Pot-plant growers keep asking us for an overhead spray boom that one person can run, instead of two people dragging a hose down the paths. One machine has to serve a whole glasshouse, moving from bay to bay over the aisle in under two minutes. Plan on 40 a year. Our fitters hang it on site, and the grower's own staff look after it with hand tools.

The houses are standard. Bays are 8 m wide with 7.85 m clear between columns, and up to 100 m long. The boom runs on two 57 mm heating pipes per bay, 4.14 m between centres and 4.0 m above the floor. We may re-hang the pipes, but the truss undersides are only 475 mm above the pipe centres. Keep the loaded boom under 300 kg. The tips must work anywhere from 2.4 m down to 0.3 m above the floor, and with the boom up people need 2.0 m of headroom. Growers want 1,000 l/ha at 20 m/min with 3 bar at the tips, from a house main that gives 16 bar. They want to skip beds, and to dose concentrate at up to 2 % with one fill lasting at least one pass. It must do six hours' work a day at 24 V, because nobody wants mains above wet plants, and it must be IP54. It must never run off an open pipe end, and anyone near it must be able to stop it from the floor.

Build cost should stay under €18,000 with the aisle equipment for one bay. We have a general fabrication and machine shop. Nearby we can buy castings, forgings, mouldings, vacuum forming, rubber parts, extrusions, spinning, laser and waterjet cutting, 3D printing, plating, galvanising, powder coating and electronics.

# The design

## What the house and the crop ask for

- **Water:** 8 m × 20 m/min is 160 m²/min, so 1,000 l/ha needs 16 l/min. I fit 31 flat-fan tips of 0.59 l/min at 3 bar: 18.3 l/min.
- **Weight on the pipes:** I estimate the boom at 237 kg dry, plus 12 kg of liquid on the bar and 15 kg in the hose: 264 kg, or 647 N a wheel if shared evenly. With pipe hooks 1,375 mm apart, a 57.15 × 2.3 pipe sees 647 × 1,375 / 4 / 5,225 mm³ = 43 MPa.
- **Energy:** an assumed 130 W average × 6 h = 780 Wh.

## Main choices

| Question | Taken | Rejected, and why |
|---|---|---|
| Water over 100 m | Reel on the boom, hose laid in a gutter on the left pipe | A free taut hose sags wL²/8T = 2.9 × 100² / (8 × 175) = 21 m. Loops on trolleys bunch up over the aisle. |
| Raising the bar | Two ropes lift, two scissors guide | Ropes alone: braking at 0.5 m/s² puts the bar 0.5/9.81 × 2.5 m = 127 mm out of plumb. Four nested tubes with 0.3 m overlaps stand 1.13 m high when closed; the scissors' end pins fold to 132 mm. |
| Power | LiFePO4 on the boom, 2 × 12.8 V × 50 Ah = 1,280 Wh, 13 kg | A trailing 24 V cable of 2.5 mm² drops 5.4 A × 1.4 Ω = 7.6 V. Lead-acid used to half depth at 35 Wh/kg weighs 45 kg, which leaves almost nothing of the 300 kg. |

## Running on hung pipes

The pipes hang in C-shaped hooks that reach round from the inner side, so each truck beam runs outside its pipe and passes them. Two catches per truck reach under the pipe. The right hanger is rigid. The left one is cranked so that its single M12 pin lies directly below the pipe and 573 mm below the rolling contact; a gauge error of 10 mm then costs only 1° of lean.

Each truck has a 150 W motor with a 40:1 worm box. At 75 rpm and a 50 mm tread radius that gives 23.6 m/min and about 240 N a side. The left side works hardest, as it takes the whole hose pull: 175 N plus 26 N of rolling drag (2 % of half the weight) is 201 N. With the hose paid out its drive wheel carries about 559 N, so it needs a friction of 0.36. The motor is sufficient; grip on a wet pipe is the doubt. If it proves lower, the reel's pull must be cut.

## Reel and hose

Five layers of 16 turns at a mean radius of 237.5 mm hold 119 m. The hose is 120 m long. Three turns stay on the drum and almost 4 m runs over the boom's own guide wheels, which leaves about 112 m. At 18.3 l/min the 12.5 mm bore loses about 7 bar over the 120 m. A 10 mm bore would lose about 20 bar, more than the main gives. I estimate 11.8 bar for all hoses and fittings, which leaves 4.2 bar with the hose laid out. Wound on the drum it loses about a sixth more (Ito's formula), which leaves 3.1 bar. That is too close to the tips' 3 bar, so a wider bore or freer fittings must be worked out.

The reel drive gives 35 N m through a 15:57 chain. That is 127 N of pull on a full drum and 175 N on an empty one. The level wind needs 15 × 19 / 2 = 142.5 mm each way and meets its stops at 145 mm. It has no limit switch, so those stops must take a stall.

## Lift

Three stages of 1,160 mm arms give 2,500 mm and open to 49°. I estimate the hanging load at 770 N. On a rope radius of 41.5 mm that is 32 N m, against 42 N m from the motor and 55 N m for the self-locking 100:1 box. The full stroke makes 9.6 turns, or 29 mm of 3 mm rope on a drum 42 mm wide, so it winds in one layer. The pivots between arms are acetal on stainless sleeves and need no grease.

## From bay to bay

The carriage runs above the docked boom on two 101.6 mm tracks. Its highest point, the jack screw of the drive, clears the trusses by 13 mm.

With nothing else to carry it, the boom rolling on would raise the load on a far track wheel near mid-span to about 1,450 N. Taken as simply supported over 3,970 mm, the track would see 83 MPa and sag 10 mm. That would make a step at the pipe joint, so each docking rail ends in a foot that settles on a roller on the bay's hook, set 0.5 mm below it.

A rubber wheel pinched on the far track with 600 N drives the carriage, and its grip hardly depends on the load aboard. Moving 409 kg takes 80 N of rolling drag and 82 N to accelerate at 0.2 m/s², a friction of 0.27. Climbing onto the bay's rollers with the boom aboard comes on top of that; its force must be worked out from the foot's ramp, 6 mm in 52 mm, and needs a test.

Two 20 mm bolts with tapered tips lock the carriage to the bay and find their slots from 10 mm aside. Only these bolts lift the flaps that bar the bay's pipe ends; without a carriage the flaps fall shut by their own weight. Two more bolts trap the boom on the carriage while it moves.

## Spray bar

The front row has 16 tips at 500 mm and the rear row 15 at 533 mm. Four valves feed left, centre, right and edge sections; the edge valve feeds the end tips of both sides. The doser sits on the bar, so the long hose carries clean water.

## Materials and processes at 40 a year

The cost aim rules out stainless throughout and any large mould. Stainless goes mainly to the bar, spray pipes, trucks and shafts; the aisle steel is painted or galvanised.

| Pieces | Material | Process | What it asks of the shape |
|---|---|---|---|
| Tracks, hooks, gutter | S235, painted | saw, laser, fold, weld | gutter edges brushed off for the hose |
| Docking frames, posts | S235, galvanised | saw, laser, weld | 11 mm vents and drains in the posts |
| Frame rails | 6063-T6 | own extrusion, mitred, welded | 2.5 mm walls; about 520 m, 1.1 t a year justifies a die |
| Carriage beams, scissor arms | 6063-T6 | saw, drill, weld | ferrules or bushes where bolts cross hollow sections |
| Bar, pipes, truck beams | 304 | saw, drill, bend, weld | bar joined from three lengths |
| Wheels, sheaves, bushes | acetal | turn | round grooves, bearing seats |
| Drive tyres | TPU | turn, bond to 6061 hubs | groove to suit the pipe |
| Reel discs | 5052 | spin | one dished profile for both |
| Chain guard | ASA | thermoform | 5° draft, eased edges |

Motors, worm boxes, bearings, chain, valves, doser, nozzles, batteries and enclosures are bought.

## Wiring, hoses and stops

Bar cable and water hose each follow one scissor. Where they pass from arm to arm they cross the pivot's axis in a loop, so the lift hardly changes their length. The carriage stays over the aisle and makes its own 24 V from a 230 V trailing cable. That cable hangs in the wet beside a water hose, so a splashproof 30 mA residual-current device (not in the model yet) comes with each machine. The fitter puts it at the house end, where it guards the cable too. All the boom's drives and valves at their ratings draw 4 × 9 + 2 + 1.3 = 39 A, within the batteries' 50 A. But the drives' 38 A passes a 40 A fuse, which leaves too little for starts: fuse and leads must be sized again, or the starts staggered. A two-channel relay drops two contactors in series. It listens to the pendant, a pull cord, a trip cord along the bar and the operator's radio transmitter. One person can run the boom only once that transmitter is designed with the running controls too, as the pendant's buttons are at 2.4 m. The pull cord ends in a soft grip 1.7 m above the floor; a hard knob, kept above 2.0 m for headroom, would be out of many people's reach.

At 2.4 m the charging plug is too high to reach without a step, and daily charging would invite a fall. So it hangs on a coiled lead, and a soft strap that ends at 1.7 m pulls it down to about 1.2 m.

## Assembly and service

Tracks and pipes are hung first, then the carriage and the trucks. The finished frame, with winch, reel and batteries, is raised to the hangers and held by three M12 bolts. Scissors and bar follow from below. The chain guard parts at the hub and comes off with the water swivel in place. Section valves have union nuts, and the caps on the spray pipes' ends unscrew for flushing. Hand tools do for all this, but the frame hangs 3.0 m up, so safe access for the grower's staff has yet to be settled.

## Check against the brief

| Target | Verdict |
|---|---|
| 7.85 m between columns | Met: 7.66 m over the hose clips |
| 100 m bays | Met: about 112 m of usable hose, counted from the carriage |
| 57 mm pipes, 475 mm to trusses | Met on nominal sizes, with only 13 mm to spare; each house's trusses must be measured before hanging |
| Boom under 300 kg | 264 kg estimated; to be weighed |
| Tips 2.4 to 0.3 m | Met: 2.70 to 0.20 m |
| 2.0 m headroom | Met: 2.30 m under the pendant; only the soft stop cord and the charging plug's strap hang below 2.0 m |
| 1,000 l/ha at 20 m/min, 3 bar | 1,140 l/ha by calculation, 14 % over; pressure (3.1 bar with the hose wound up) and wet grip to be tested. May growers drive at 18.3 / 0.8 = 22.9 m/min, which gives 1,000 l/ha at 3 bar? The drives reach 23.6 m/min by calculation, so that speed must be tested under the full hose pull |
| Skip beds | Missed for one side bed alone: the end tips need a valve each. Which bed widths must the sections match? |
| 2 %, one fill a pass | Met: 1.8 l a pass from a 4 l can |
| Six hours at 24 V | Not shown: the assumed 130 W takes 61 % of the charge, which allows 213 W at most; the loads of a full working cycle must be added up. The carriage's 230 V feed stays over the aisle |
| IP54 | To be tested; the motors must first be specified to it, and the three box glands with two cables need two-hole inserts |
| Bay change under 2 min | To be tested. Full strokes of the bar at the aisle would miss it: 41 s travel, 32 s of bolts and 2 × 38 s for the bar make 149 s, plus driving on and off and the creep. So the controls raise the bar on the dry run back and lower it only in the next bay. The crossing is then 73 s, plus 2 × 6 s to drive 2 m on and off at 20 m/min: 85 s, which leaves 35 s for the creep. Lowering over the first plants takes up to 38 s more before spraying starts |
| No run-off | Flaps and gate bolts provided; to be tested |
| Stop from the floor | Missed for most bystanders when the bar is up: the pendant's button is at 2.5 m, and the one soft pull cord, at 1.7 m, hangs 5.2 m from the boom's far end. The operator has the transmitter (not drawn), and the trip cord comes down with the bar. Soft pull cords must hang within everyone's reach across the boom's width, with nothing hard below 2.0 m; their places clear of the bar, their switches and the wiring have to be worked out. Whether cords or the charging strap snag in the plants, and whether the rising bar can catch a cord and carry it out of reach, must be tested. |
| 40 a year | Served by stock sections, laser parts and low-cost tooling |
| €18,000 | Not costed, which must be done before release; served by painted and galvanised steel, the thermoformed guard and bought drives |

Other weak spots:
- The two tip rows interleave at the centre but almost line up at the ends, so evenness across the bay needs a spray test.
- Pivot play may let the lowered bar stand about 10 mm aside.
- Every further bay needs its own gutter, hooks, rollers and flaps.
- Boom, carriage and the steel drawn below add up to about 505 kg dry, but that includes only the first 1.4 m of a bay's pipes. The roof must be checked for this plus the liquid, and for the hooks and gutter along the whole bay.

To the buyer: the model below still lacks the stop cords beyond the first, the operator's transmitter and the residual-current device. They hold up release, because people could be hurt without them.

design.py (build123d, millimetres) builds the pieces and their assembly, and ends with product, the parts list, where each made piece names the folder of its shop programs. Its other words: bodies: what moves as one, the first standing still; joins: how the copies of a body hold; joints: a tree, each at 0 in the pose drawn; stops: copies that meet at the end of a range; loops: pins that close a linkage; couples: gears, screws, belts and cables; followers: pushed along until they touch; cables: drawn only; order: each copy with the way it comes from, and how far; show: about six seconds of the product at work; stands: false if it is held, hung or bolted down; mounted: what a wall, door or bench holds; yearly: how many are made in a year; spec: the ratings, loads, sizes and flows of such a product; drives: what moves each axis; tools: tool points with their payload. Part 1 of 6:

FILE: design.py
"""Overhead greenhouse spray boom: transfer carriage, two trucks, frame with hose reel, twin scissor lift, twin-row spray bar.

x runs along the bar, y along the bay, z up. 
All hangs from the roof: z = 0 is the underside of the pendant, 2.3 m above the floor of the house.
Once all is placed, it is raised so that its lowest point, the pull cord's knob, is at 0."""

import functools
from contextlib import contextmanager
from math import acos, atan2, cos, degrees, hypot, pi, radians, sin, sqrt, tan

from build123d import *


X, Y, Z = Vector(1, 0, 0), Vector(0, 1, 0), Vector(0, 0, 1)
SIDES = (-1, 1)
HAND = {-1: "left", 1: "right"}

# ---- Stock: sheet gauges, sections (w, h, wall) and tubes (d, wall)
T2, T3, T5, T6, T10, T13, T19 = 1.9, 3.04, 4.76, 6.35, 9.53, 12.7, 19.05
BEND_R = {T2: 2.5, T3: 4, T5: 6.5}
BIG, SMALL = 50.8, 38.1
POST_TUBE, LIGHT_TUBE, TRUCK_TUBE = (BIG, BIG, 3), (SMALL, SMALL, 2.5), (BIG, BIG, 2.2)
BEAM_TUBE, CROSS_TUBE, BAR_TUBE = (76.2, 88.9, 2.4), (BIG, SMALL, 3), (BIG, BIG, 1.6)
WIDE_ARM, NARROW_ARM = (44.45, 31.75, 3.2), (19.05, 31.75, 2.2)
BRACE_BAR = (25.4, T6)
TRACK_PIPE, RAIL_PIPE, SPRAY_PIPE, OUTRIGGER_PIPE = (101.6, 2.3), (57.15, 2.3), (22.225, 1.5), (SMALL, 2)
ROD_D = 15.875
TIE_PIPE, STOP_PIPE, LINE_PIPE, STAY_PIPE = (ROD_D, 2.2), (28.575, 6.35), (25.4, 3.1), (12.7, 2.1)

# ---- Threads. ISO 228 pipe threads, made up with sealant: (major diameter, pitch, tap drill)
G14, G38, G12 = (13.16, 1.337, 11.8), (16.66, 1.337, 15.5), (20.96, 1.814, 19)
PITCH = {3: 0.5, 4: 0.7, 5: 0.8, 6: 1, 8: 1.25, 10: 1.5, 12: 1.75, 14: 2}
CLEAR = {3: 3.4, 4: 4.5, 5: 5.5, 6: 6.6, 8: 9, 10: 11, 12: 13.5, 14: 15}
CAP_HEAD = {3: (5.5, 2.5), 4: (7, 3), 5: (8.5, 4), 6: (10, 5), 8: (13, 6), 10: (16, 8), 12: (18, 10), 14: (21, 12)}  # diameter, key
LOCK_NUT = {4: (7, 3.2, 5), 5: (8, 4.7, 6.2), 6: (10, 5.2, 7), 8: (13, 6.8, 9.2), 10: (16, 8.4, 11.4), 12: (18, 10.8, 14.4), 14: (21, 12.8, 17)}
SCREW_LENGTHS = (12, 16, 20, 25, 30, 35, 40, 45, 50, 55, 60, 65, 70, 80, 90, 100, 110, 120, 130, 140, 150, 160)
SET_SCREW = (6, 8)
FERRULE = {6: (9.525, 1.5), 8: (12.7, 2.1), 10: (15.875, 2.4), 12: (17.462, 2)}
FERRULE_HOLE = {6: 9.6, 8: 12.8, 10: 16, 12: 17.5}
BAR_GRIP = BIG + 1  # over the bar and the end of a ferrule
GROMMET_HOLE, GROMMET_BORE = 25, 20
ZINC_HOLE, ZINC_HOLE_AT = 11, 18  # vents and drains of galvanised tubes; from the closed end
MOTOR_CABLE, ACTUATOR_CABLE, SIGNAL_CABLE = 8, 6, 5  # 2 x 2.5 mm2 with signal cores; 8 x 0.34; 4 x 0.5
MAINS_CABLE, BAR_CABLE, SENSOR_CABLE, LEAD, WIRE = 8, 8, 4.4, 4.4, 3  # 3 x 1 mm2; 14 x 0.34; 4 x 0.25; 6; 2 x 0.5
TIE_W, TIE_T = 4.8, 1.3

# ---- Glasshouse
BAY = 8000
RAIL_X, RAIL_Z, RAIL_R = 2070, 1700, RAIL_PIPE[0] / 2  # 57 mm heating pipe
RAIL_JOINT, RAIL_GAP, PARK_END = -700, 6, 720
BAY_HOOK_Y, TRUSS_Z, HOOK_REACH = (-680, 695), 2175, 96  # all hooks are bolted under the trusses
TRACK_MID, TRACK_Z, TRACK_R = 150, 2000, TRACK_PIPE[0] / 2  # one bay's length of track is drawn
TRACK_HOOK_X = (TRACK_MID - 3970, TRACK_MID, TRACK_MID + 3970)
BUFFER_D, BUFFER_H, STOP_T = 25, 20, T13
LANDING_X, FOOT_DROP, FOOT_RAMP, FOOT_GAP = 70, 42, 6, 0.5  # a roller on the hook carries the docking rail's end
BRACE_LENGTH, BRACE_SLOPE = 410, 18
HOOK_TOP = TRUSS_Z - T10  # underside of the flanges
FLAP_PIVOT, FLAP_OPEN, FLAP_GAP, FLAP_HUB = (150, 92), 58, 0.5, 28  # inward and up from the rail's axis
RAMP_SLOPE, RAMP_FOOT, RAMP_LENGTH, RAMP_W = 60, 26, 110, 32
END_FLAG_X, END_FLAG_Y, END_FLAG_LENGTH, MARK_DROP = 13, -40, 70, 92  # hooks and flag end this far under the rail's axis
HOOK_THROAT, BAY_NECK = 65, (-52, 4)  # from the rail's axis: inward to a hook's back; lower and upper edge of the bay hook's neck
GUTTER_H, GUTTER_SLOPE, GUTTER_GAP, GUTTER_EDGE, DRAIN_D, DRAINS = 32, 75, 0.5, 0.25, 6, 4

TRANSFER, TRAVEL, LIFT, WIND, BOLT_STROKE = (-1750, 2050), (-2000, 60), 2500, 145, 120

# ---- Wheels, shafts and bearings
TREAD_R, WHEEL_R, WHEEL_W, WHEEL_OFF, GROOVE_PLAY, AXLE_Y = 50, 62, 60, 60, 0.5, 540
BEARING = (20, 47, 14)  # 6204
CIRCLIP = (49.5, 1.85, 1.75)  # DIN 472 for a bore of 47: groove, its width, thickness
SLEEVE_END, AXLE_CAP = WHEEL_OFF + BEARING[2], 7
HUB_D, HUB_BOSS = 76, 14
SHEAVE_W, SHEAVE_PIN, SHEAVE_COLLAR, SHEAVE_PLAY = 30, 20, 4, 0.6
SHEAVE_END = SHEAVE_COLLAR + SHEAVE_W + SHEAVE_PLAY
SHEAVE_OFF = SHEAVE_COLLAR + (SHEAVE_W + SHEAVE_PLAY) / 2
SHAFT_D, SHAFT_BORE = 19.05, 19.1  # bright bar; the play is in the bores
KEY_L = 28
SMALL_KEY = dict(shaft=15.875, bore=15.9, w=4.76, h=3.18, way=4.8, floor=5.9, top=10.1)  # ASME B17.1, 3/16 x 1/8
SQUARE_KEY = dict(shaft=SHAFT_D, bore=SHAFT_BORE, w=4.76, h=4.76, way=4.8, floor=6.8, top=11.8)  # ASME B17.1, 3/16 square
FLAT_KEY = dict(shaft=25.4, bore=25.45, w=6.35, h=4.76, way=6.4, floor=9.9, top=14.9)  # ASME B17.1, 1/4 x 3/16
HOLLOW_SHAFT = (FLAT_KEY["shaft"], 6.35)
COLLAR = 7.5  # wall of a set-screw collar
# Worm boxes NMRV 030, 040 and 050 with their inch bores; each face has four blind threads on a circle of 65, 75 or 85
GEAR_30 = dict(centres=30, half=40, width=64, motor_d=63, motor_l=150, bolts=23, screw=(6, 16), depth=12.5, key=SMALL_KEY)
GEAR_40 = dict(centres=40, half=50, width=78, motor_d=76, motor_l=130, bolts=26.5, screw=(6, 16), depth=12.5, key=SQUARE_KEY)
GEAR_50 = dict(centres=50, half=60, width=92, motor_d=76, motor_l=130, bolts=30, screw=(8, 20), depth=16, key=FLAT_KEY)
FLANGE_204 = dict(bore=SHAFT_BORE, ring=30, boss=60, bolts=45, screw=10, ear=12, foot=11)
FLANGE_205 = dict(bore=FLAT_KEY["bore"], ring=41, boss=68, bolts=49.5, screw=14, ear=15.5, foot=13)
FLANGE_SCREW_Z = 32

# ---- Transfer carriage
CARRIAGE_Y = -2015
TRACK_Y = {s: CARRIAGE_Y + s * 1125 for s in SIDES}  # -1 near, 1 far
BEAM_Y = {s: CARRIAGE_Y + s * 715 for s in SIDES}
BEAM_LENGTH, BEAM_UNDER = 6000, 1950
BEAM_Z = BEAM_UNDER + BEAM_TUBE[1] / 2
POST_X = {-1: 1820, 1: 1960}
POST_Y = {s: BEAM_Y[s] - (BEAM_TUBE[0] + BIG) / 2 for s in SIDES}
POST_BOLTS, STAY_REACH, STAY_DROP = 24, 230, 200
STAY_X = {s: POST_X[s] - BIG / 2 - STAY_REACH for s in SIDES}
BOGIE_Z = TRACK_Z + TRACK_R + TREAD_R
BOGIE_END = {s: TRACK_Y[s] - s * (WHEEL_OFF + T13) for s in SIDES}
DOCK_END, SIDE_END, SIDE_X, TIE_X = -2920, -3040, POST_X[1], 1762
GUSSET_Y, GUSSET_TOP = (POST_Y[-1], -2100, -1700, -1100), RAIL_Z + T6 / 2
SIDE_TOP = GUSSET_TOP + SMALL
POST_FOOT = {-1: GUSSET_TOP, 1: SIDE_TOP}
ACTUATOR_H, ACTUATOR_L, ACTUATOR_HALF, ACTUATOR_HOLES = 22, 215, 40, [(x, y) for x in (-62, -180) for y in (-30, 30)]
BOLT_D, BOLT_TIP_D, BOLT_TAPER, BOLT_OUT, LATCH_SLOT = 20, 3, 40, 10, 23  # the taper finds the slot from 10 aside
GATE_X, GATE_Y, LATCH_Y = 1990, TRAVEL[0] - AXLE_Y + WHEEL_R + BOLT_D / 2 + 3, RAIL_JOINT - 12  # the gates shut just behind the docked front wheels
LATCH_AT = (RAIL_X - SIDE_X, SIDE_TOP + T6 + ACTUATOR_H - RAIL_Z)
BAY_SENSOR_X = SIDE_X - ACTUATOR_HALF - 42
BAY_FLAG_W, BAY_FLAG_REACH, BAY_FLAG_Z = 20, 75, (58, 100)  # its foot and top over the rail's axis
POWER_UNIT, POWER_UNIT_Y, POWER_UNIT_BOLTS, EARTH_Y = (125, 262, 44), -1560, 123, -1390
BEARER_Z, BEARER_END = BEAM_UNDER - SMALL / 2, BEAM_Y[-1] - 45
SPINE_X, STAR_X, SENSOR_X = -800, -2910, 2040
DOCK_SENSOR_AT = (SENSOR_X + 44, TRAVEL[0] - AXLE_Y - 20)  # over the docked front wheel, where no other wheel comes
BEARER_X = (STAR_X, SPINE_X, SENSOR_X)
STAR_Y, STAR_D, BALL_VALVE_Y = (-1990, -1600), 270, -2420
STAR_RIM, SPOKE_W, WINDOW_R, FINGER_LENGTH = 26, 26, 12, 100
FINGER_AT = (STAR_D / 2 - 30, 0)
PINCH_D, PINCH_SQUEEZE = 125, 1.5  # 600 N, set by the jack screw over the counter wheel
AXLE_FOOT, JACK_OFF, JACK_LENGTH, PINCH_HEAD = 37, 13, 35, 30
LINE_X, LINE_Z = -720, TRACK_Z - TRACK_R - PINCH_D / 2 + PINCH_SQUEEZE
MOTOR_PLATE_Y, PINCH_Y, STUB_FREE = -2250, TRACK_Y[1] - WHEEL_OFF, 130
CARRIAGE_BOX_Y, CARRIAGE_BOX_Z = -1850, 1900
MAIN_VALVE_AT, STRAINER_AT = (150, -50), (215, -20)  # from the line shaft; from the box's middle
LUG_HOLES, LUG_DEPTH = [(0, -12), (0, 12)], 16  # of the wall lug on valves and fittings
LUG_AXIS = 32  # from the wall to a fitting's water way
OUTRIGGER_LENGTH, OUTRIGGER_LAP, OUTRIGGER_Z = 1000, 60, BEAM_UNDER + BEAM_TUBE[2] + SMALL / 2
WATER_INLET_AT, MAINS_INLET_AT = (-70, 0), (-35, -70)  # from the outrigger's tip

# ---- Trucks
AXLE_Z, TRUCK_HALF = RAIL_Z + RAIL_R + TREAD_R, 470
TRUCK_IN = RAIL_X + WHEEL_OFF + T6
TRUCK_X, TRUCK_OUT = TRUCK_IN + BIG / 2, TRUCK_IN + BIG
CATCH_Y, CATCH_BOLTS, MOTOR_DIP = 340, 16, 20
CATCH_HOLES = [a * CATCH_Y + b * CATCH_BOLTS for a in SIDES for b in SIDES]
KNEE_Z, KNEE_LENGTH = 1247, 85
HANGER_PIN_Z = KNEE_Z - (TRUCK_X - RAIL_X)
POST_END_Z, SOCKET_TOP, SOCKET_BOLTS = 980, 1095, (1005, 1070)
HOSE_D, HOSE_Y, HOSE_WHEEL_D, KEEPER_D = 19, -200, 200, 50
HOSE_WRAP = HOSE_WHEEL_D / 2 - 10  # radius of the hose's middle on a wheel
KEEPER_OFF = (HOSE_WHEEL_D + KEEPER_D) / 2 + 2
UPPER_WHEEL, LOWER_WHEEL, TURN_WHEEL_X = (-2297, 1690), (-2200, 862), -2118
UPPER_KEEPER = (-KEEPER_OFF * cos(radians(20)), -KEEPER_OFF * sin(radians(20)))
TURN_KEEPER = (KEEPER_OFF * cos(radians(60)), KEEPER_OFF * sin(radians(60)))
RAIL_SENSOR_X, RAIL_SENSOR_Z = (LANDING_X, END_FLAG_X), RAIL_Z - MARK_DROP - 48  # one counts the hooks, one reads the end flag
LANDING_AT = (LANDING_X, -FOOT_DROP - FOOT_GAP - KEEPER_D / 2)

# ---- Frame
FRAME_X, FRAME_Y, FRAME_TOP, FRAME_H, FRAME_W = 2860, 400, 835, 120, 40
FRAME_IN, FRAME_UNDER = FRAME_Y - FRAME_W, FRAME_TOP - FRAME_H
FRAME_OUTLINE = [(-20, -40), (-12, -60), (20, -60), (20, 60), (-16, 60), (-20, 52)]
FRAME_VOID = [(-17.5, -39.5), (-10.3, -57.5), (17.5, -57.5), (17.5, 57.5), (-14.5, 57.5), (-17.5, 51.5)]
CROSS_X, REEL_BEARER_X, WINCH_BEARER_X, LOW_TOP = (1560, RAIL_X), 170, -680, 810
CROSS_UNDER = FRAME_TOP - SMALL
APEX_Z, LEG_TOP, LEG_FOOT = (1065, 1178), 1095, 362
SADDLE_SIZE = (340, 120)
TRAY_X, TRAY_FLOOR, TRAY_T, BATTERY, STRAP_BOLT = 1245, 628, T5, (197, 165, 170), 120
PAD, PAD_SQUEEZE = (150, 28, 3), 0.6
BATTERY_Z = PAD[2] - PAD_SQUEEZE
POLES = {s: (s * (BATTERY[0] / 2 - 18), 18 - BATTERY[1] / 2, BATTERY[2] - 3) for s in SIDES}  # minus, plus
TRAY_WIDTH, STRAP_W, STRAP_END = BATTERY[1] + 2 * PAD[2], 31.75, STRAP_BOLT + 12
STRAP_HALF, STRAP_HIGH = BATTERY[0] / 2 + BATTERY_Z, BATTERY[2] + 2 * BATTERY_Z
BOX_AT = (-900, 215, 722)
BOX, BOX_BASE, BOX_WALL, BOX_DECK = (300, 230, 115), 90, 3.5, 14
DECK_TOP = BOX_DECK + T3
BOX_FEET, BOX_POSTS, DECK_HOLES = (90, 60), (139, 104), (122, 88)
GLAND_X, GLAND_Z = [27 * k - 121.5 for k in range(10)], 62
CARRIAGE_GLAND_X, BEACON_X = GLAND_X[:8], 112
BOARD, BOARD_HOLES, BOARD_AT, STANDOFF = (130, 100, 1.6), (60, 45), (-48, 40), 10
TERMINAL_X, TERMINAL_Y = (-44, -26, 4, 40), 42  # the board's plugs stand along both long edges
DRIVER_AT, DRIVER_HOLES = [(72, 60), (72, 0), (72, -60)], 38
CONTACTOR_AT, FUSE_AT, RELAY_AT, RADIO_AT, RESISTOR_AT, SMALL_UNIT_HOLES = [(-22, -31), (-22, -70)], (-92, -31), (-92, -62), (-86, -85), (19, -50), 26
CORD_X, PENDANT_X, PENDANT_TOP, KNOB_TOP = -1360, -590, 270, -540  # the soft knob hangs within reach, 1.7 m above the floor

# ---- Lift
ARM, ARM_END, HEAD_END, STAGES, STAGE_RISE, PIVOT_X = 1160, 18, 24, 3, 44, 2780
SPAN = sqrt(ARM**2 - STAGE_RISE**2)
BUSH_D, PIN_D, PIN_BORE, ROLLER_D, ROLLER_PIN, HEAD_SHAFT_D = 22, 18, 12.5, 24, 17, 22.225
PIN_BOLT, ARM_FERRULE, ARM_FERRULE_HOLE = 12, (22.225, 4.8), 22.5
ARMS_OUT = BIG / 2 + NARROW_ARM[0]
SLOT_X, SLOT_W, SLOT_Y = (1616, 2030), ROLLER_D + 0.5, 50
TAB_X, TAB_W = (1575, 2067), 30
BLOCK_Y, BLOCK_W, BLOCK_L, BLOCK_UP, BLOCK_DOWN, BLOCK_BOLTS = 325, 31.75, 69.85, 30, 55, 24
HEAD_SHAFT_HALF = BLOCK_Y + 21
WINCH_X, WINCH_Z, WINCH_Y, DRUM_D, DRUM_W, DRUM_BOSS = -400, 720, 215, 80, 50, 14
ROPE_D, ROPE_X, ROPE_Y = 3, 2130, 130
FORK_W, FORK_PIN_Z, FORK_LENGTH = 13, 10, 96
ROPE_SHEAVE_D, ROPE_GUARD_D, ROPE_GUARD_AT = DRUM_D + 12, 9.525, (37, 37)
ROPE_WRAP = (DRUM_D + ROPE_D) / 2
LOOM_Y, LOOM_R = 80, 60  # hose and cable run this far beside the scissors, and turn with this radius at the pivots
EYE_OFF = LOOM_Y - ARMS_OUT
LANE_Y, LANE_Z, LANE_EYES = FRAME_IN - EYE_OFF, 778, {-1: (1850, 2450), 1: (950, 1400, 1850, 2450)}  # their way inside the frame

# ---- Reel
REEL_Z, REEL_DRUM_R, REEL_HALF, DISC_T = 1110, 190, 155, 2.28
DISC_LINE = [(15.5, 0), (198, 0), (214, 15), (308, 15), (320, 28)]
DISC_BEND, DRUM_WINDOW, DRUM_CORNER = 9, (-125, -60, 20), 12.5  # middles of the window's corners: from, to, half angle
REEL_SHAFT, REEL_SHAFT_Y = HOLLOW_SHAFT, (-300, 240)
REEL_PORT, REEL_PORT_ANGLE, REEL_HUB_LENGTH = 12, 180, 30
TIE_ROD_R, TIE_ROD_LENGTH, REEL_HUB_BOLTS, REEL_HUB_FLANGE = REEL_DRUM_R - T2 - 4.1, 340, 35, 10
HOSE_LAYERS, HOSE_TURNS = 5, 16
WOUND_R = REEL_DRUM_R + (HOSE_LAYERS - 0.5) * HOSE_D
UPRIGHT_Y, UPRIGHT_BOLT = 228, 36
CHAIN_PITCH, CHAIN_Y, WHEEL_TEETH, PINION_TEETH = 9.525, -256, 57, 15  # ISO 606 06B-1
PINION_AT, CHAIN_TAKE_UP, REEL_MOTOR_DIP = (404, -18), 6, 58
GUARD_OUTLINE = [(-150, -62), (-52, -150), (77, -142), (420, -68), (462, -18), (424, 30), (60, 108), (-66, 108), (-150, 35)]
GUARD_WALL, GUARD_SIDE, GUARD_CROWN, GUARD_RIM, GUARD_DRAFT, GUARD_BEVEL = 2, 52, 64, 16, 5, 3
GUARD_SHEET, GUARD_SEAM, SWIVEL_HOLE = 3.5, 1, 30
SCREW_AT, GUIDE_ROD_AT, EYE_AT = (-415, -95), (-595, -140), (-500, -268)  # from the reel's axis
STOP_ROD_AT, STOP_ROD_HOLE = (SCREW_AT[0] - 40, SCREW_AT[1] - 5), 20  # a second rod ties the arms beside the screw and carries the stops
WIND_RODS, STOP_BORE, STOP_LENGTH = (GUIDE_ROD_AT, STOP_ROD_AT), 16.5, UPRIGHT_Y - WIND - T10 / 2
LEAD_SCREW, STEPPER_BOLTS, NUT_BOLTS, GUIDE_W = (12, 3), 23.5, 14.5, 60  # Tr12x3; NEMA 23
GUIDE_BUSH_D, GUIDE_BUSH_L, GUIDE_NECK_D = 22, 30, 20.4
GUIDE_PIPE, GUIDE_LENGTH = (34.925, 6.35), 136
GUIDE_BUSH_Y = (GUIDE_LENGTH - GUIDE_BUSH_L) / 2 - 1
GUIDE_EYE_D, EYE_RING_D, EYE_RING_W = 40, 50, 44
SENSOR_HOLES, LAYER_SENSOR_AT = [(-22, 0), (22, 0)], (-450, 10)

# ---- Spray bar
BAR_HALF, BAR_JOINT, BAR_TOP = 3800, 2900, 595
BAR_Z, BAR_UNDER = BAR_TOP - BIG / 2, BAR_TOP - BIG
LEVELS = [BAR_TOP + BIG / 2 + k * STAGE_RISE for k in range(STAGES + 1)]  # heights of the scissors' end pins
PIPE_Y, PIPE_Z, PIPE_R = 38, 485, SPRAY_PIPE[0] / 2
FRONT_ROW = [(k - 7.5) * BAY / 16 for k in range(16)]
REAR_ROW = [(k - 7) * BAY / 15 for k in range(15)]
PIPES = {  # row, from, to, inlet
    "Front centre pipe": (FRONT_ROW, -1105, 1105, -138),
    "Rear centre pipe": (REAR_ROW, -1105, 1105, 220),
    "Front wing pipe": (FRONT_ROW, 1152, 3632, 1510),
    "Rear wing pipe": (REAR_ROW, 1152, 3780, 1185),
}
NOZZLE_HOLE, INLET_HOLE = 10, 10
EDGE_X, EDGE_BEND, EDGE_END, EDGE_TOP = BAR_HALF + T3 + PIPE_R, 45, 3685, 605
CLIP_X, CLIP_H = (400, 1000, 1450, 2380, 3600), 17
SPLITTER, SPLITTER_PORTS, SPLITTER_BOLTS = (25.4, 112), (26, 60), (85, 102)
SPLITTERS = {"left": (-1290, -1), "centre": (75, -1), "right": (1290, 1), "edge": (1010, 1)}  # inlet face, heading
ELBOW_X, SOUNDER_X, CROP_SENSOR_X = 3610, -490, -890
BAR_UPRIGHT_HOLES = [x + way * b for x, way in SPLITTERS.values() for b in SPLITTER_BOLTS]
BAR_CROSS_HOLES, TIP_HOLES = ([x + b for x in units for _, b in LUG_HOLES] for units in ((SOUNDER_X, CROP_SENSOR_X), (ELBOW_X,)))
WATER_Y, WATER_Z, REGULATOR_X, SUCTION_X, DOSER_X, DOSER_BOLTS = -85, 695, 395, 495, 590, 22
MANIFOLD_X, MANIFOLD, MANIFOLD_PORTS = 665, (31.75, 290), {"left": 35, "centre": 80, "edge": 175, "right": 230}
HOLDER_X, VALVE_BOX_AT, VALVE_BOX_BOLTS = 930, (868, 618), 70
VALVE_GLAND_X = [23 * k - 80.5 for k in range(8)]
CENTRE_GUARD_X, CENTRE_GUARD_Y = (-440, 325), -105
FEED_D, SUCTION_D, FEED_Y, SECOND_FEED_Y = 14, 9, 59, 89
FRONT_EYES, REAR_EYES, CORD_ARMS = (1250, 1850, 2450), (-2950, -2350, -1550, 2650, 3200), (-3450, -800, -200, 330, 1600)
TRIP_X, TRIP_Y, TRIP_Z = 3480, 103, BAR_UNDER - T5 - LUG_AXIS  # the trip cord and its switch
HOSE_CLIP_W, HOSE_CLIP_T, HOSE_CLIP_AT, HOSE_SQUEEZE = 9, 0.7, 14, 0.2  # DIN 3017; from the tail's tip; share of the hose's wall
HOSE_TAIL, FEED_TAIL, SUCTION_TAIL = (13.5, 9), (11, 7.5), (7, 4)  # bead and bore, for hoses of 12.5, 10 and 6 bore
CAN, CAN_AT, CAN_CAP_X, CAN_RING_Z = (190, 100, 280), (680, 45), -55, 75


def drilled(at, along, d, depth, tap=None, tap_depth=0, pitch=None):
    """A line of a drilling table."""
    thread = dict(tap=tap, tap_depth=tap_depth, pitch=pitch or PITCH[tap]) if tap else {}
    return dict(at=tuple(at), along=tuple(along), d=d, depth=depth, **thread)


def port(at, along, thread, depth, tap_depth):
    return drilled(at, along, thread[2], depth, thread[0], tap_depth, thread[1])


BLOCK_HOLES = [drilled((0, 0, 0), Z, 22.5, HEAD_SHAFT_HALF - BLOCK_Y + 0.8)]
BLOCK_HOLES += [drilled((x, s * BLOCK_BOLTS, BLOCK_W / 2), X * -e, CLEAR[8], 46) for s in SIDES for x, e in zip((-BLOCK_DOWN, BLOCK_UP), SIDES)]
STEM_LENGTH = BAR_UNDER - PIPE_Z - CLIP_H
STEM_HOLES = [drilled((0, 0, 0), X, 6.8, 28, 8, 20)]
GUIDE_ROD_HOLES = [drilled((s * UPRIGHT_Y, 0, 0), X * -s, 6.8, 28, 8, 20) for s in SIDES]
REEL_SHAFT_HOLES = [port((y, 0, 0), X * -s, G38, 24, 14) for y, s in zip(REEL_SHAFT_Y, SIDES)]
REEL_SHAFT_HOLES += [drilled((0, 0, REEL_SHAFT[0] / 2), -Z, REEL_PORT, 15)]
DRIVE_AXLE_HOLES = [drilled((0.5 - WHEEL_W / 2, 0, 0), X, 8.5, 24, 10, 16)]
SPLITTER_HOLES = [port((0, 0, 0), X, G14, 72, 10), *(port((x, 0, SPLITTER[0] / 2), -Z, G14, 13, 8) for x in SPLITTER_PORTS)]
SPLITTER_HOLES += [drilled((x, 0, SPLITTER[0] / 2), -Z, CLEAR[6], 30) for x in SPLITTER_BOLTS]
MANIFOLD_HOLES = [port((x, 0, 0), X * -s, G12, 151, 15) for x, s in zip((0, MANIFOLD[1]), SIDES)]
MANIFOLD_WAYS = {"left": -Z, "centre": -Z, "edge": Y, "right": Y}
MANIFOLD_HOLES += [port(X * MANIFOLD_PORTS[n] + way * MANIFOLD[0] / 2, -way, G14, 16, 12) for n, way in MANIFOLD_WAYS.items()]

# ---- Materials and finishes
PAINTED = ("mild steel S235", "#d6d3c6 paint")
GALVANISED = ("mild steel S235", "zinc steel")
BLACK_STEEL = ("mild steel S235", "black paint")
STAINLESS = ("stainless steel 304", "stainless steel")
TURNED_STAINLESS = ("stainless steel 303", "stainless steel")
PROFILE = ("aluminium 6063-T6", "aluminium")
ALU_SHEET = ("aluminium 5052-H32", "aluminium")
ALU_BAR = ("aluminium 6061-T6", "aluminium")
BLACK_SHEET = ("aluminium 5052-H32", "black paint")
GREY_SHEET = ("aluminium 5052-H32", "#8e8a88 paint")
WHITE_ACETAL = ("acetal (POM)", "#e4dccb plastic")
BLACK_ACETAL = ("acetal (POM)", "black plastic")
BRASS = ("brass C360", "brass")
GREY_ASA = ("ASA", "#8e8a88 plastic")

PIECES = {}


def made(name, stuff):
    """Lists a piece that the shop makes."""
    PIECES[name] = {"folder": name.lower().replace(" ", "_"), "material": stuff[0], "finish": stuff[1]}
    return functools.cache


def bought(name, what, finish=None, grams=None, material=None, threads=None):
    """Lists a standard part or a unit that is sold as such."""
    given = {"bought": what, "finish": finish, "grams": grams, "material": material, "threads": threads}
    PIECES[name] = {word: value for word, value in given.items() if value}
    return functools.cache


def thread(d, start, way, length, male=False, pitch=None):
    d, pitch = d[:2] if isinstance(d, tuple) else (d, pitch or PITCH[d])
    return {"male": male, "d": d, "pitch": pitch, "from": tuple(start), "to": tuple(Vector(start) + way * length)}


# ======== Features: each works on the part that is being built


def outline(points, r=0, plane=Plane.XY):
    """A sketch through corners (x, y) or (x, y, radius)."""
    with BuildSketch(plane) as sketch:
        Polygon(*[p[:2] for p in points], align=None)
        for p in points:
            if radius := p[2] if len(p) > 2 else r:
                fillet(sketch.vertices().sort_by_distance((*p[:2], 0))[0], radius)
    return sketch.sketch


def rectangle(x0, x1, y0, y1):
    return [(x0, y0), (x1, y0), (x1, y1), (x0, y1)]


def four(x, y=None, about=(0, 0), turn=0):
    """The corners of a hole pattern."""
    corners = [Vector(p).rotate(Axis.Z, turn) for p in rectangle(-x, x, -(y or x), y or x)]
    return [(about[0] + c.X, about[1] + c.Y) for c in corners]


def ring(r, count, start=0):
    return [(r * cos(radians(start + 360 * k / count)), r * sin(radians(start + 360 * k / count))) for k in range(count)]


def slab(points, t, r=0, plane=Plane.XY, mode=Mode.ADD):
    extrude(outline(points, r, plane), t, dir=plane.z_dir, mode=mode)


def block(x0, x1, y0, y1, z0, z1, r=0, mode=Mode.ADD):
    slab(rectangle(x0, x1, y0, y1), z1 - z0, r, Plane.XY.offset(z0), mode)


def rod(d, start, way, length, mode=Mode.ADD):
    with Locations(Plane(start, z_dir=way)):
        Cylinder(d / 2, length, align=(Align.CENTER, Align.CENTER, Align.MIN), mode=mode)


def bore(d, start, way, length):
    rod(d, start, way, length, Mode.SUBTRACT)


def holes(d, points, way=Z):
    """Through holes."""
    for p in points:
        bore(d, Vector(p) - way * 200, way, 400)


def drill(table):
    """The holes of a drilling table."""
    for h in table:
        bore(h["d"], h["at"], h["along"], h["depth"])
        if "tap" in h:
            bore(h["tap"], h["at"], h["along"], h["tap_depth"])


def hexagon(flats, z0, z1, mode=Mode.ADD):
    slab(ring(flats / sqrt(3), 6), z1 - z0, plane=Plane.XY.offset(z0), mode=mode)


def turn(profile, plane=Plane.XY, mode=Mode.ADD):
    """Revolves corners (r, z) about the plane's normal."""
    section = outline(profile, plane=Plane(plane.origin, plane.x_dir, -plane.y_dir))
    revolve(section, Axis(plane.origin, plane.z_dir), mode=mode)


def collar(inner, outer, z0, z1, edge=0.5):
    """The profile of a ring with its edges broken."""
    a, b = inner / 2, outer / 2
    return [(a + edge, z0), (b - edge, z0), (b, z0 + edge), (b, z1 - edge), (b - edge, z1), (a + edge, z1), (a, z1 - edge), (a, z0 + edge)]


def groove(floor, r):
    """A round-bottomed groove about z."""
    with BuildSketch(Plane.XZ) as section:
        with Locations((floor + r + 50, 0)):
            SlotCenterToCenter(100, 2 * r)
    revolve(section.sketch, Axis.Z, mode=Mode.SUBTRACT)


def box_tube(section, x0, x1):
    w, h, wall = section
    slab(rectangle(-w / 2, w / 2, -h / 2, h / 2), x1 - x0, wall, Plane.YZ.offset(x0))
    block(x0, x1, wall - w / 2, w / 2 - wall, wall - h / 2, h / 2 - wall, mode=Mode.SUBTRACT)


def round_tube(section, x0, x1):
    rod(section[0], (x0, 0, 0), X, x1 - x0)
    bore(section[0] - 2 * section[1], (x0, 0, 0), X, x1 - x0)


def mitre(x, angle, end):
    """Saws off the start (end = -1) or the end (1) of a section that lies along x."""
    split(bisect_by=Plane((x, 0, 0), z_dir=Vector(1, -tan(radians(angle)), 0) * -end))


def folded(line, t, r=None):
    """The section of a sheet that lies to the left of a line, with bends of inside radius r."""
    r, points = r or BEND_R[t], [Vector(p) for p in line]
    ways = [(b - a).normalized() for a, b in zip(points, points[1:])]
    near, far = [], []
    for p, a, b in zip(points, [ways[0], *ways], [*ways, ways[-1]]):
        q, bend = p + Z.cross(a + b) * (t / (1 + a.dot(b))), a.cross(b).Z
        radii = (0, 0) if abs(bend) < 1e-9 else (r + t, r) if bend > 0 else (r, r + t)
        near.append((p.X, p.Y, radii[0]))
        far.append((q.X, q.Y, radii[1]))
    return near + far[::-1]


def slot(x0, x1, y, w, z0, z1, mode=Mode.SUBTRACT):
    with BuildSketch(Plane.XY.offset(z0)) as sketch:
        with Locations(((x0 + x1) / 2, y)):
            SlotCenterToCenter(x1 - x0, w)
    extrude(sketch.sketch, z1 - z0, mode=mode)


def setting_slots(d, points, run, angle=0):
    """Through slots in which a bolt can be set by run."""
    with BuildSketch() as sketch:
        with Locations(*points):
            SlotCenterToCenter(run, d, angle)
    extrude(sketch.sketch, 200, both=True, mode=Mode.SUBTRACT)


def belt(a, b, span, half, mode=Mode.ADD):
    """All that a band encloses round two circles of radii a and b, the second so far along x."""
    c = (a - b) / span
    s = sin(acos(c))
    with BuildSketch() as sketch:
        with BuildLine():
            ThreePointArc((a * c, a * s), (-a, 0), (a * c, -a * s))
            Line((a * c, -a * s), (span + b * c, -b * s))
            ThreePointArc((span + b * c, -b * s), (span + b, 0), (span + b * c, b * s))
            Line((span + b * c, b * s), (a * c, a * s))
        make_face()
    extrude(sketch.sketch, half, both=True, mode=mode)


def keyed_bore(screw_z, key=SQUARE_KEY):
    """A shaft's bore, with the keyway toward +x and a set screw's thread toward -x."""
    holes(key["bore"], [(0, 0)])
    block(0, key["top"], -key["way"] / 2, key["way"] / 2, -200, 200, mode=Mode.SUBTRACT)
    bore(SET_SCREW[0], (0, 0, screw_z), -X, 30)


def keyed_shaft(x0, x1, places, key=SQUARE_KEY):
    half = (KEY_L - key["w"]) / 2
    rod(key["shaft"], (x0, 0, 0), X, x1 - x0)
    for x in places:
        slot(x - half, x + half, 0, key["way"], key["floor"], key["shaft"])


def barb(d, z0):
    """The outside of a hose barb, for a turned profile."""
    r = d / 2
    return [(r - 0.5, z0), (r - 0.5, z0 + 16), (r, z0 + 18), (r, z0 + 19), (r - 0.8, z0 + 24)]


def tail(d, start, way):
    """A hose tail on a fitting."""
    turn([(0, -3), (d / 2 - 0.5, -3), *barb(d, 0)[1:], (0, 24)], Plane(start, z_dir=way))


# ======== Ferrules: welded through a hollow section and ground flush, so that a bolt can't crush it


def ferrule(bolt, length):
    with BuildPart() as p:
        round_tube(FERRULE[bolt], -length / 2, length / 2)
    return p.part


@made("Beam ferrule", PROFILE)
def make_beam_ferrule():
    return ferrule(10, BEAM_TUBE[0])


@made("Tall beam ferrule", PROFILE)
def make_tall_beam_ferrule():
    return ferrule(10, BEAM_TUBE[1])


@made("Post ferrule", GALVANISED)
def make_post_ferrule():
    return ferrule(10, BIG)


@made("Bearer ferrule", GALVANISED)
def make_bearer_ferrule():
    return ferrule(10, SMALL)


@made("Valve ferrule", GALVANISED)
def make_valve_ferrule():
    return ferrule(6, SMALL)


@made("Truck ferrule", STAINLESS)
def make_truck_ferrule():
    return ferrule(8, BIG)


@made("Frame ferrule", PROFILE)
def make_frame_ferrule():
    return ferrule(8, SMALL)


@made("Hanger ferrule", PROFILE)
def make_hanger_ferrule():
    return ferrule(12, BIG)


@made("Arm ferrule", PROFILE)
def make_arm_ferrule():
    with BuildPart() as p:
        round_tube(ARM_FERRULE, -NARROW_ARM[0] / 2, NARROW_ARM[0] / 2)
    return p.part


@made("Bar ferrule", STAINLESS)
def make_bar_ferrule():
    return ferrule(6, BAR_GRIP - BAR_TUBE[2])  # not welded: it passes one wall, and its screw clamps it against the other


# ======== Glasshouse: cross tracks and parking rails


@made("Cross track", PAINTED)
def make_cross_track():
    with BuildPart() as p:
        round_tube(TRACK_PIPE, 0, BAY / 2)
    return p.part


@made("Track hook", PAINTED)
def make_track_hook():
    a, b, top = HOOK_REACH - 24, HOOK_REACH + 24, HOOK_TOP - TRACK_Z
    with BuildPart() as p:  # it reaches past the wheels to the truss
        slab([(30, -36), (b, -36, 25), (b, top), (a, top), (a, 12, 10), (30, 12)], T10)
        holes(TRACK_PIPE[0], [(0, 0)])
    return p.part


@made("Hook flange", PAINTED)
def make_hook_flange():
    with BuildPart() as p:
        slab(four(60, 20), T10, 8)
        setting_slots(CLEAR[8], [(s * 42, 0) for s in SIDES], 10)
    return p.part


@made("Parking rail", PAINTED)
def make_parking_rail():
    with BuildPart() as p:
        round_tube(RAIL_PIPE, RAIL_JOINT + RAIL_GAP, PARK_END)
    return p.part


def rail_hook(neck, back):
    """Reaches round the wheels. neck: its lower and upper edge at the rail; back: the corners of its inner edge."""
    top = HOOK_TOP - RAIL_Z
    slab([(12, neck[0]), (50, -MARK_DROP, 20), (95, -MARK_DROP, 20), *back, (95, 172, 20), (15, 220, 15), (15, top, 0), (-15, top, 0),
          (-15, 203, 20), (HOOK_THROAT, 155, 10), (HOOK_THROAT, neck[1], 12), (12, neck[1])], T10, 5)
    holes(RAIL_PIPE[0], [(0, 0)])
    holes(CLEAR[10], [(0, 322)])


@made("Bay hook", PAINTED)
def make_bay_hook():
    flag = RAIL_X - BAY_SENSOR_X + 12
    with BuildPart() as p:  # its ear carries the flap, and on the right the bay flag
        rail_hook(BAY_NECK, [(125, -10, 30), (135, 45, 15), (flag, 55), (flag, 82), (165, 113, 12), (125, 118, 15)])
        setting_slots(LATCH_SLOT, [LATCH_AT], 6, 90)
        setting_slots(CLEAR[10], [LANDING_AT], 6, 90)
        holes(PIN_BORE, [FLAP_PIVOT])
    return p.part


@made("Far hook", PAINTED)
def make_far_hook():
    with BuildPart() as p:
        rail_hook((-42, -12), [])
    return p.part


def gutter_strip():
    """Runs through the hooks under the turning wheel; the left rail is its outer wall."""
    floor, lip, length = BAY_NECK[1], HOOK_THROAT - GUTTER_GAP, PARK_END - RAIL_JOINT - RAIL_GAP
    root, knee = sqrt(RAIL_R**2 - (floor + GUTTER_EDGE) ** 2), lip - GUTTER_H / tan(radians(GUTTER_SLOPE))
    with BuildPart() as p:
        slab(folded([(root, floor), (knee, floor), (lip, floor + GUTTER_H)], T2), length)
        holes(DRAIN_D, [((root + knee) / 2, floor, (k + 0.5) * length / DRAINS) for k in range(DRAINS)], Y)
    return p.part


# Every length of left rail has its length of gutter, from the aisle to the bay's end. Here it ends with the rail drawn
@made("Hose gutter", PAINTED)
def make_hose_gutter():
    with BuildPart() as p:  # its edges are brushed off for the hose; MIG stitches of 25 every 200 hold it to the rail from below
        add(gutter_strip())
        cut_faces = p.faces().filter_by(GeomType.PLANE).sort_by(SortBy.AREA)[:4]
        chamfer(cut_faces.edges(), GUTTER_EDGE)
    return p.part


# The flap lies on the rail by its own weight and bars the aisle end, with its back against the hook. Only the bolt of a carriage that is latched in line lifts it.
@made("Rail flap", PAINTED)
def make_rail_flap():
    with BuildPart() as p:
        slab([(-18, RAIL_R, 4), (8, RAIL_R, 4), (52, 56, 30), (87, 56, 4), (106, 86, 12), (128, 86, 5), (135, 68), (172, 68), (172, 120), (60, 120), (-18, 98)], T10, 12)
        holes(FLAP_HUB + 0.3, [FLAP_PIVOT])
        holes(8, [(0, RAIL_R + TREAD_R)])
    return p.part


@made("Flap hub", PAINTED)
def make_flap_hub():
    with BuildPart() as p:
        turn(collar(BUSH_D, FLAP_HUB, FLAP_GAP, BIG - FLAP_GAP))
    return p.part


@made("Flap ramp", PAINTED)
def make_flap_ramp():
    with BuildPart() as p:  # the bolt's tip runs under it
        slab(folded([(-RAMP_FOOT, 0), (0, 0), *ring(RAMP_LENGTH, 1, RAMP_SLOPE)], T5), RAMP_W, plane=Plane.XY.offset(-RAMP_W / 2))
    return p.part


STAY_RISE = HOOK_TOP - AXLE_Z


@made("Rail stay", PAINTED)
def make_rail_stay():
    length = STAY_RISE * sqrt(2)
    with BuildPart() as p:  # takes the forces along the rail to the roof, at 45 degrees
        round_tube(STAY_PIPE, -20, length + 20)
        mitre(0, 45, -1)
        mitre(length, -45, 1)
    return p.part


@made("End flag", PAINTED)
def make_end_flag():
    with BuildPart() as p:  # stops the travel before the buffers
        slab(folded([(RAIL_R, 6), (RAIL_R, -26), (END_FLAG_X - T5 / 2, -MARK_DROP)], T5), END_FLAG_LENGTH)
    return p.part


@made("Bay flag", PAINTED)
def make_bay_flag():
    foot, top = BAY_FLAG_Z
    with BuildPart() as p:  # one to a bay; it lies over the bay sensor only while the rails are in line
        slab(folded([(BAY_FLAG_REACH, top), (0, top), (0, foot)], T3), BAY_FLAG_W)
    return p.part


@made("Hook brace", PAINTED)
def make_hook_brace():
    with BuildPart() as p:
        block(-12, BRACE_LENGTH, -BRACE_BAR[0] / 2, BRACE_BAR[0] / 2, -T6 / 2, T6 / 2)
        holes(CLEAR[8], [(BRACE_LENGTH - 16, 0)])
    return p.part


def end_stop(r):
    """Stands on a pipe and carries a buffer at the height of the axles."""
    with BuildPart() as p:
        slab([(-18, r - 15, 0), (18, r - 15, 0), (18, r + TREAD_R + 16), (-18, r + TREAD_R + 16)], STOP_T, 12)
        holes(2 * r, [(0, 0)])
        holes(8, [(0, r + TREAD_R)])
    return p.part


@made("Parking stop", PAINTED)
def make_parking_stop():
    return end_stop(RAIL_R)


@made("Track stop", PAINTED)
def make_track_stop():
    return end_stop(TRACK_R)


# ======== Transfer carriage


@made("Dock stop", GALVANISED)
def make_dock_stop():
    return end_stop(RAIL_R)


def carriage_beam(end):
    with BuildPart() as p:
        box_tube(BEAM_TUBE, -BEAM_LENGTH / 2, BEAM_LENGTH / 2)
        holes(FERRULE_HOLE[10], [(s * POST_X[end], 0, z) for s in SIDES for z in (-POST_BOLTS, POST_BOLTS)], Y)
        holes(FERRULE_HOLE[10], [(s * STAY_X[end], 0, 0) for s in SIDES], Y)
        holes(FERRULE_HOLE[10], [(x, 0) for x in BEARER_X])
    return p.part


@made("Near beam", PROFILE)
def make_near_beam():
    return carriage_beam(-1)


@made("Far beam", PROFILE)
def make_far_beam():
    return carriage_beam(1)


@made("Hose outrigger", PROFILE)
def make_hose_outrigger():
    with BuildPart() as p:
        round_tube(OUTRIGGER_PIPE, -OUTRIGGER_LENGTH, 0)
    return p.part


@made("Docking rail", GALVANISED)
def make_docking_rail():
    with BuildPart() as p:
        round_tube(RAIL_PIPE, DOCK_END, RAIL_JOINT)
    return p.part


@made("Side tube", GALVANISED)
def make_side_tube():
    with BuildPart() as p:
        box_tube(LIGHT_TUBE, SIDE_END, RAIL_JOINT)
    return p.part


@made("Rail gusset", GALVANISED)
def make_rail_gusset():
    with BuildPart() as p:
        slab([(0, -60, 0), (110, -60), (300, -24), (300, 24), (110, 60), (0, 60, 0)], T6, 10)
    return p.part


@made("Rail foot", GALVANISED)
def make_rail_foot():
    heel, end, top = FOOT_RAMP - FOOT_DROP, 2 * LANDING_X - 12, GUSSET_TOP - RAIL_Z
    with BuildPart() as p:  # rides up on the bay's roller from either side
        slab([(12, -12), (12, heel), (LANDING_X - 6, -FOOT_DROP), (LANDING_X + 6, -FOOT_DROP), (end, heel, 4), (end, top), (75, top, 4), (65, -12, 8)], T13)
        holes(RAIL_PIPE[0], [(0, 0)])
    return p.part


@made("Tie bar", GALVANISED)
def make_tie_bar():
    with BuildPart() as p:  # its ends stay open for the zinc bath
        round_tube(TIE_PIPE, GUSSET_Y[0] - 20, GUSSET_Y[-1] + 20)
    return p.part


@made("Post strut", GALVANISED)
def make_post_strut():
    with BuildPart() as p:
        box_tube(LIGHT_TUBE, POST_X[-1] + BIG / 2, SIDE_X - SMALL / 2)
        holes(ZINC_HOLE, [((POST_X[-1] + SIDE_X) / 2, 0)])  # drains the zinc bath
    return p.part


def carriage_post(end):
    foot, top = POST_FOOT[end] - BEAM_Z, BOGIE_Z - BIG / 2 - BEAM_Z
    with BuildPart() as p:
        box_tube(POST_TUBE, foot, top)
        holes(FERRULE_HOLE[10], [(s * POST_BOLTS, 0) for s in SIDES])
        holes(ZINC_HOLE, [(foot + ZINC_HOLE_AT, 0)])  # drains the zinc bath
        holes(ZINC_HOLE, [(top - ZINC_HOLE_AT, 0)], Y)  # vent under the bogie arm
    return p.part


@made("Near post", GALVANISED)
def make_near_post():
    return carriage_post(-1)


@made("Far post", GALVANISED)
def make_far_post():
    return carriage_post(1)


def bogie_arm(end):
    with BuildPart() as p:
        box_tube(POST_TUBE, -BIG / 2 - 8, abs(BOGIE_END[end] - POST_Y[end]))
    return p.part


@made("Near bogie arm", GALVANISED)
def make_near_bogie_arm():
    return bogie_arm(-1)


@made("Far bogie arm", GALVANISED)
def make_far_bogie_arm():
    return bogie_arm(1)


@made("Axle plate", GALVANISED)
def make_axle_plate():
    low = -TREAD_R - TRACK_R - 15
    with BuildPart() as p:  # its tongue hangs beside the track, so that a knock can't derail the wheel
        slab([(-16, low), (16, low), (32, -32), (32, 32), (-32, 32), (-32, -32)], T13, 7)
        holes(12, [(0, 0)])
    return p.part


@made("Post stay", GALVANISED)
def make_post_stay():
    way = Vector(STAY_REACH, STAY_DROP).normalized()
    tip, half = Vector(STAY_REACH, STAY_DROP) + way * 18, Z.cross(way) * 13
    with BuildPart() as p:
        slab([(0, -13 / way.X), (*tuple(tip - half)[:2], 10), (*tuple(tip + half)[:2], 10), (0, 13 / way.X)], T6)
        holes(CLEAR[10], [(STAY_REACH, STAY_DROP)])
    return p.part

@made("Post gusset", GALVANISED)
def make_post_gusset():
    half, low = BIG / 2, LIGHT_TUBE[2] - SMALL
    with BuildPart() as p:  # one on each side of the side tube, under the far post's wall and up its face
        slab([(70, low), (70, 0), (-half, 0), (-half, 85), (-half - 12, 85), (-150, 0), (-150, low)], T6)
    return p.part


@made("Actuator plate", GALVANISED)
def make_actuator_plate():
    with BuildPart() as p:
        slab(rectangle(-192, -8, -ACTUATOR_HALF, ACTUATOR_HALF), T6, 6)
        slab(rectangle(-166, -76, -24, 24), T6, 12, mode=Mode.SUBTRACT)
        holes(6, ACTUATOR_HOLES)
    return p.part


@made("Inlet plate", ALU_SHEET)
def make_inlet_plate():
    (a, b), (u, v) = WATER_INLET_AT, MAINS_INLET_AT
    with BuildPart() as p:  # the house's trailing hose and cable end here
        slab([(0, -20, 0), (0, b + 24, 0), (a - 22, b + 24), (a - 22, b - 24), (u - 18, v - 26), (u + 18, v - 26)], T6, 8)
        holes(CLEAR[6], [(x, y + h) for x, y in (WATER_INLET_AT, MAINS_INLET_AT) for _, h in LUG_HOLES])
    return p.part


@made("Sensor plate", GALVANISED)
def make_sensor_plate():
    with BuildPart() as p:
        slab(four(42, 18), T6, 6)
        holes(4, SENSOR_HOLES)
    return p.part


@made("Anchor tab", GALVANISED)
def make_anchor_tab():
    with BuildPart() as p:  # carries the hose's fixed end
        slab([(-20, -50), (20, -50), (20, 26, 6), (-20, 26, 6)], T6)
        holes(CLEAR[6], LUG_HOLES)
    return p.part


def bearer(x1, upright=(), across=()):
    with BuildPart() as p:
        box_tube(LIGHT_TUBE, BEARER_END, x1)
        holes(FERRULE_HOLE[10], [(y, 0) for y in (*BEAM_Y.values(), *upright)])
        holes(FERRULE_HOLE[6], [(y, 0) for y in across], Y)
    return p.part


SPINE_HOLES = [POWER_UNIT_Y - POWER_UNIT_BOLTS, POWER_UNIT_Y + POWER_UNIT_BOLTS, EARTH_Y]


@made("Spine", GALVANISED)
def make_spine():
    with BuildPart() as p:
        add(bearer(PINCH_Y - T6))
        holes(FERRULE_HOLE[6], [(y, 0) for y in SPINE_HOLES])
        holes(ZINC_HOLE, [(PINCH_Y - T6 - ZINC_HOLE_AT, 0)])  # vent behind the pinch plate
    return p.part


@made("Wheel bearer", GALVANISED)
def make_wheel_bearer():
    return bearer(2 * CARRIAGE_Y - BEARER_END, STAR_Y, [BALL_VALVE_Y + y for _, y in LUG_HOLES])


@made("Sensor bearer", GALVANISED)
def make_sensor_bearer():
    return bearer(2 * CARRIAGE_Y - BEARER_END)


@made("Motor plate", BLACK_STEEL)
def make_motor_plate():
    x, z = SPINE_X + SMALL / 2 - LINE_X, BEAM_UNDER - SMALL - LINE_Z
    u, v = MAIN_VALVE_AT
    with BuildPart() as p:
        slab([(x - SMALL, z, 0), (x - SMALL, -30), (-50, v - 26), (u + 16, v - 26), (u + 16, v + 26), (55, v + 26), (45, z + SMALL), (x, z + SMALL, 0), (x, z, 0)], T6, 8)
        holes(26, [(0, 0)])
        holes(CLEAR[6], four(GEAR_40["bolts"]) + [(u + a, v + b) for a, b in LUG_HOLES])
    return p.part


@made("Pinch plate", BLACK_STEEL)
def make_pinch_plate():
    top = BOGIE_Z - LINE_Z
    with BuildPart() as p:
        slab([(-70, -55), (70, -55), (70, 110), (30, top + PINCH_HEAD), (-30, top + PINCH_HEAD), (-110, 75), (-110, 10)], T6, 15)
        holes(26, [(0, 0)])
        holes(CLEAR[10], [(s * FLANGE_204["bolts"], 0) for s in SIDES])
        setting_slots(CLEAR[12], [(0, top)], 8, 90)
    return p.part


@made("Jack lug", BLACK_STEEL)
def make_jack_lug():
    with BuildPart() as p:
        slab(rectangle(-18, 18, -JACK_OFF - T6, 13), T13, 4)
        holes(8, [(0, 0)])
    return p.part


@made("Box plate", GALVANISED)
def make_box_plate():
    u, v = STRAINER_AT
    with BuildPart() as p:
        slab([(-110, -80), (110, -80), (u + 20, v - 30), (u + 20, 60), (110, 80), (-110, 80)], T3, 8)
        holes(CLEAR[6], four(*BOX_FEET) + [(u + a, v + b) for a, b in LUG_HOLES])
    return p.part


LINE_KEYS = (MOTOR_PLATE_Y - T6 - GEAR_40["width"] / 2, TRACK_Y[1])


@made("Line shaft", STAINLESS)
def make_line_shaft():
    with BuildPart() as p:
        round_tube(LINE_PIPE, LINE_KEYS[0] + STUB_FREE, LINE_KEYS[1] - STUB_FREE)
    return p.part


@made("Shaft stub", STAINLESS)
def make_shaft_stub():
    with BuildPart() as p:
        keyed_shaft(-55, STUB_FREE + 40, [0])
    return p.part


@made("Spoked wheel", BLACK_ACETAL)
def make_spoked_wheel():
    r = STAR_D / 2
    with BuildPart() as p:
        add(sheave(STAR_D, r - 12, HOSE_D / 2 + 1))
        with BuildSketch() as windows:
            Circle(r - STAR_RIM)
            with PolarLocations(r / 2, 3):
                Rectangle(r, SPOKE_W, mode=Mode.SUBTRACT)
            fillet(windows.vertices().sort_by_distance((0, 0, 0))[3:], WINDOW_R)
            fillet(windows.vertices().sort_by_distance((0, 0, 0))[:3], 50)
        extrude(amount=SHEAVE_W, both=True, mode=Mode.SUBTRACT)
        holes(8, [FINGER_AT])
    return p.part


# ======== Wheels and their sleeves


def pipe_wheel(r):
    """Runs on a pipe of radius r. Both 6204 bearings are pressed into one seat, between a shoulder and a circlip."""
    half, seat, width = WHEEL_W / 2, (BEARING[1] - 0.08) / 2, BEARING[2]
    ring_groove = [(seat, width + CIRCLIP[1]), (CIRCLIP[0] / 2, width + CIRCLIP[1]), (CIRCLIP[0] / 2, width), (seat, width)]
    rim = min(WHEEL_R, TREAD_R + r + GROOVE_PLAY - sqrt((r + GROOVE_PLAY) ** 2 - (half - 4) ** 2)) // 1
    with BuildPart() as p:
        turn([(20, -half), (rim - 1, -half), (rim, 1 - half), (rim, half - 1), (rim - 1, half), (seat + 1, half), (seat, half - 1), *ring_groove, (seat, -width), (20, -width)])
        groove(TREAD_R, r + GROOVE_PLAY)
    return p.part


@made("Track wheel", WHITE_ACETAL)
def make_track_wheel():
    return pipe_wheel(TRACK_R)


@made("Truck wheel", WHITE_ACETAL)
def make_truck_wheel():
    return pipe_wheel(RAIL_R)


@made("Wheel axle", TURNED_STAINLESS)
def make_wheel_axle():
    foot, seat, shoulder, end = AXLE_FOOT / 2, (BEARING[0] - 0.02) / 2, WHEEL_OFF - BEARING[2], SLEEVE_END - 0.5
    with BuildPart() as p:  # the inner rings slide on, and the bolt clamps them against the shoulder
        turn([(6.25, 0), (foot - 0.5, 0), (foot, 0.5), (foot, 26), (foot - 0.5, 26.5), (13, 26.5), (13, shoulder), (seat, shoulder), (seat, end - 1), (seat - 0.6, end), (6.25, end)])
    return p.part


@made("Axle cap", TURNED_STAINLESS)
def make_axle_cap():
    with BuildPart() as p:  # bears on the inner ring; its bolt is drawn up to 30 N m
        turn(collar(12.5, 27.5, 0, AXLE_CAP))
    return p.part


def boss_and_bore(half, length, key=SQUARE_KEY):
    """The rest of a hub's profile: the set screw's boss, and the bore with its lead-ins."""
    a, boss, end = key["bore"] / 2, key["shaft"] / 2 + COLLAR + 2, half + length
    return [(boss, half), (boss, end - 1), (boss - 1, end), (a + 0.6, end), (a, end - 0.6), (a, 0.6 - half), (a + 0.6, -half)]


@made("Drive hub", ALU_BAR)
def make_drive_hub():
    half, r = WHEEL_W / 2, HUB_D / 2 - 0.05
    with BuildPart() as p:
        turn([(r - 1, -half), (r, 1 - half), (r, half - 1), (r - 1, half), *boss_and_bore(half, HUB_BOSS)])
        keyed_bore(half + HUB_BOSS / 2)
    return p.part


@made("Drive tyre", ("TPU", "#c9a66b plastic"))
def make_drive_tyre():
    with BuildPart() as p:
        turn(collar(HUB_D, 2 * WHEEL_R, -WHEEL_W / 2, WHEEL_W / 2, 1))
        groove(TREAD_R, RAIL_R + GROOVE_PLAY)
    return p.part


@made("Sheave axle", TURNED_STAINLESS)
def make_sheave_axle():
    r = SHEAVE_PIN / 2 - 0.06
    with BuildPart() as p:
        turn([(5.25, 0), (14.5, 0), (15, 0.5), (15, SHEAVE_COLLAR), (r, SHEAVE_COLLAR), (r, SHEAVE_END - 0.5), (r - 0.5, SHEAVE_END), (5.25, SHEAVE_END)])
    return p.part


def sheave(d, floor=None, r=None):
    with BuildPart() as p:
        turn(collar(SHEAVE_PIN, d, -SHEAVE_W / 2, SHEAVE_W / 2, 1))
        if floor:
            groove(floor, r)
    return p.part


@made("Hose wheel", BLACK_ACETAL)
def make_hose_wheel():
    return sheave(HOSE_WHEEL_D, HOSE_WRAP - HOSE_D / 2, HOSE_D / 2 + 1.5)


@made("Keeper roller", BLACK_ACETAL)
def make_keeper_roller():
    return sheave(KEEPER_D)


@made("Rope sheave", BLACK_ACETAL)
def make_rope_sheave():
    return sheave(ROPE_SHEAVE_D, DRUM_D / 2, 2)
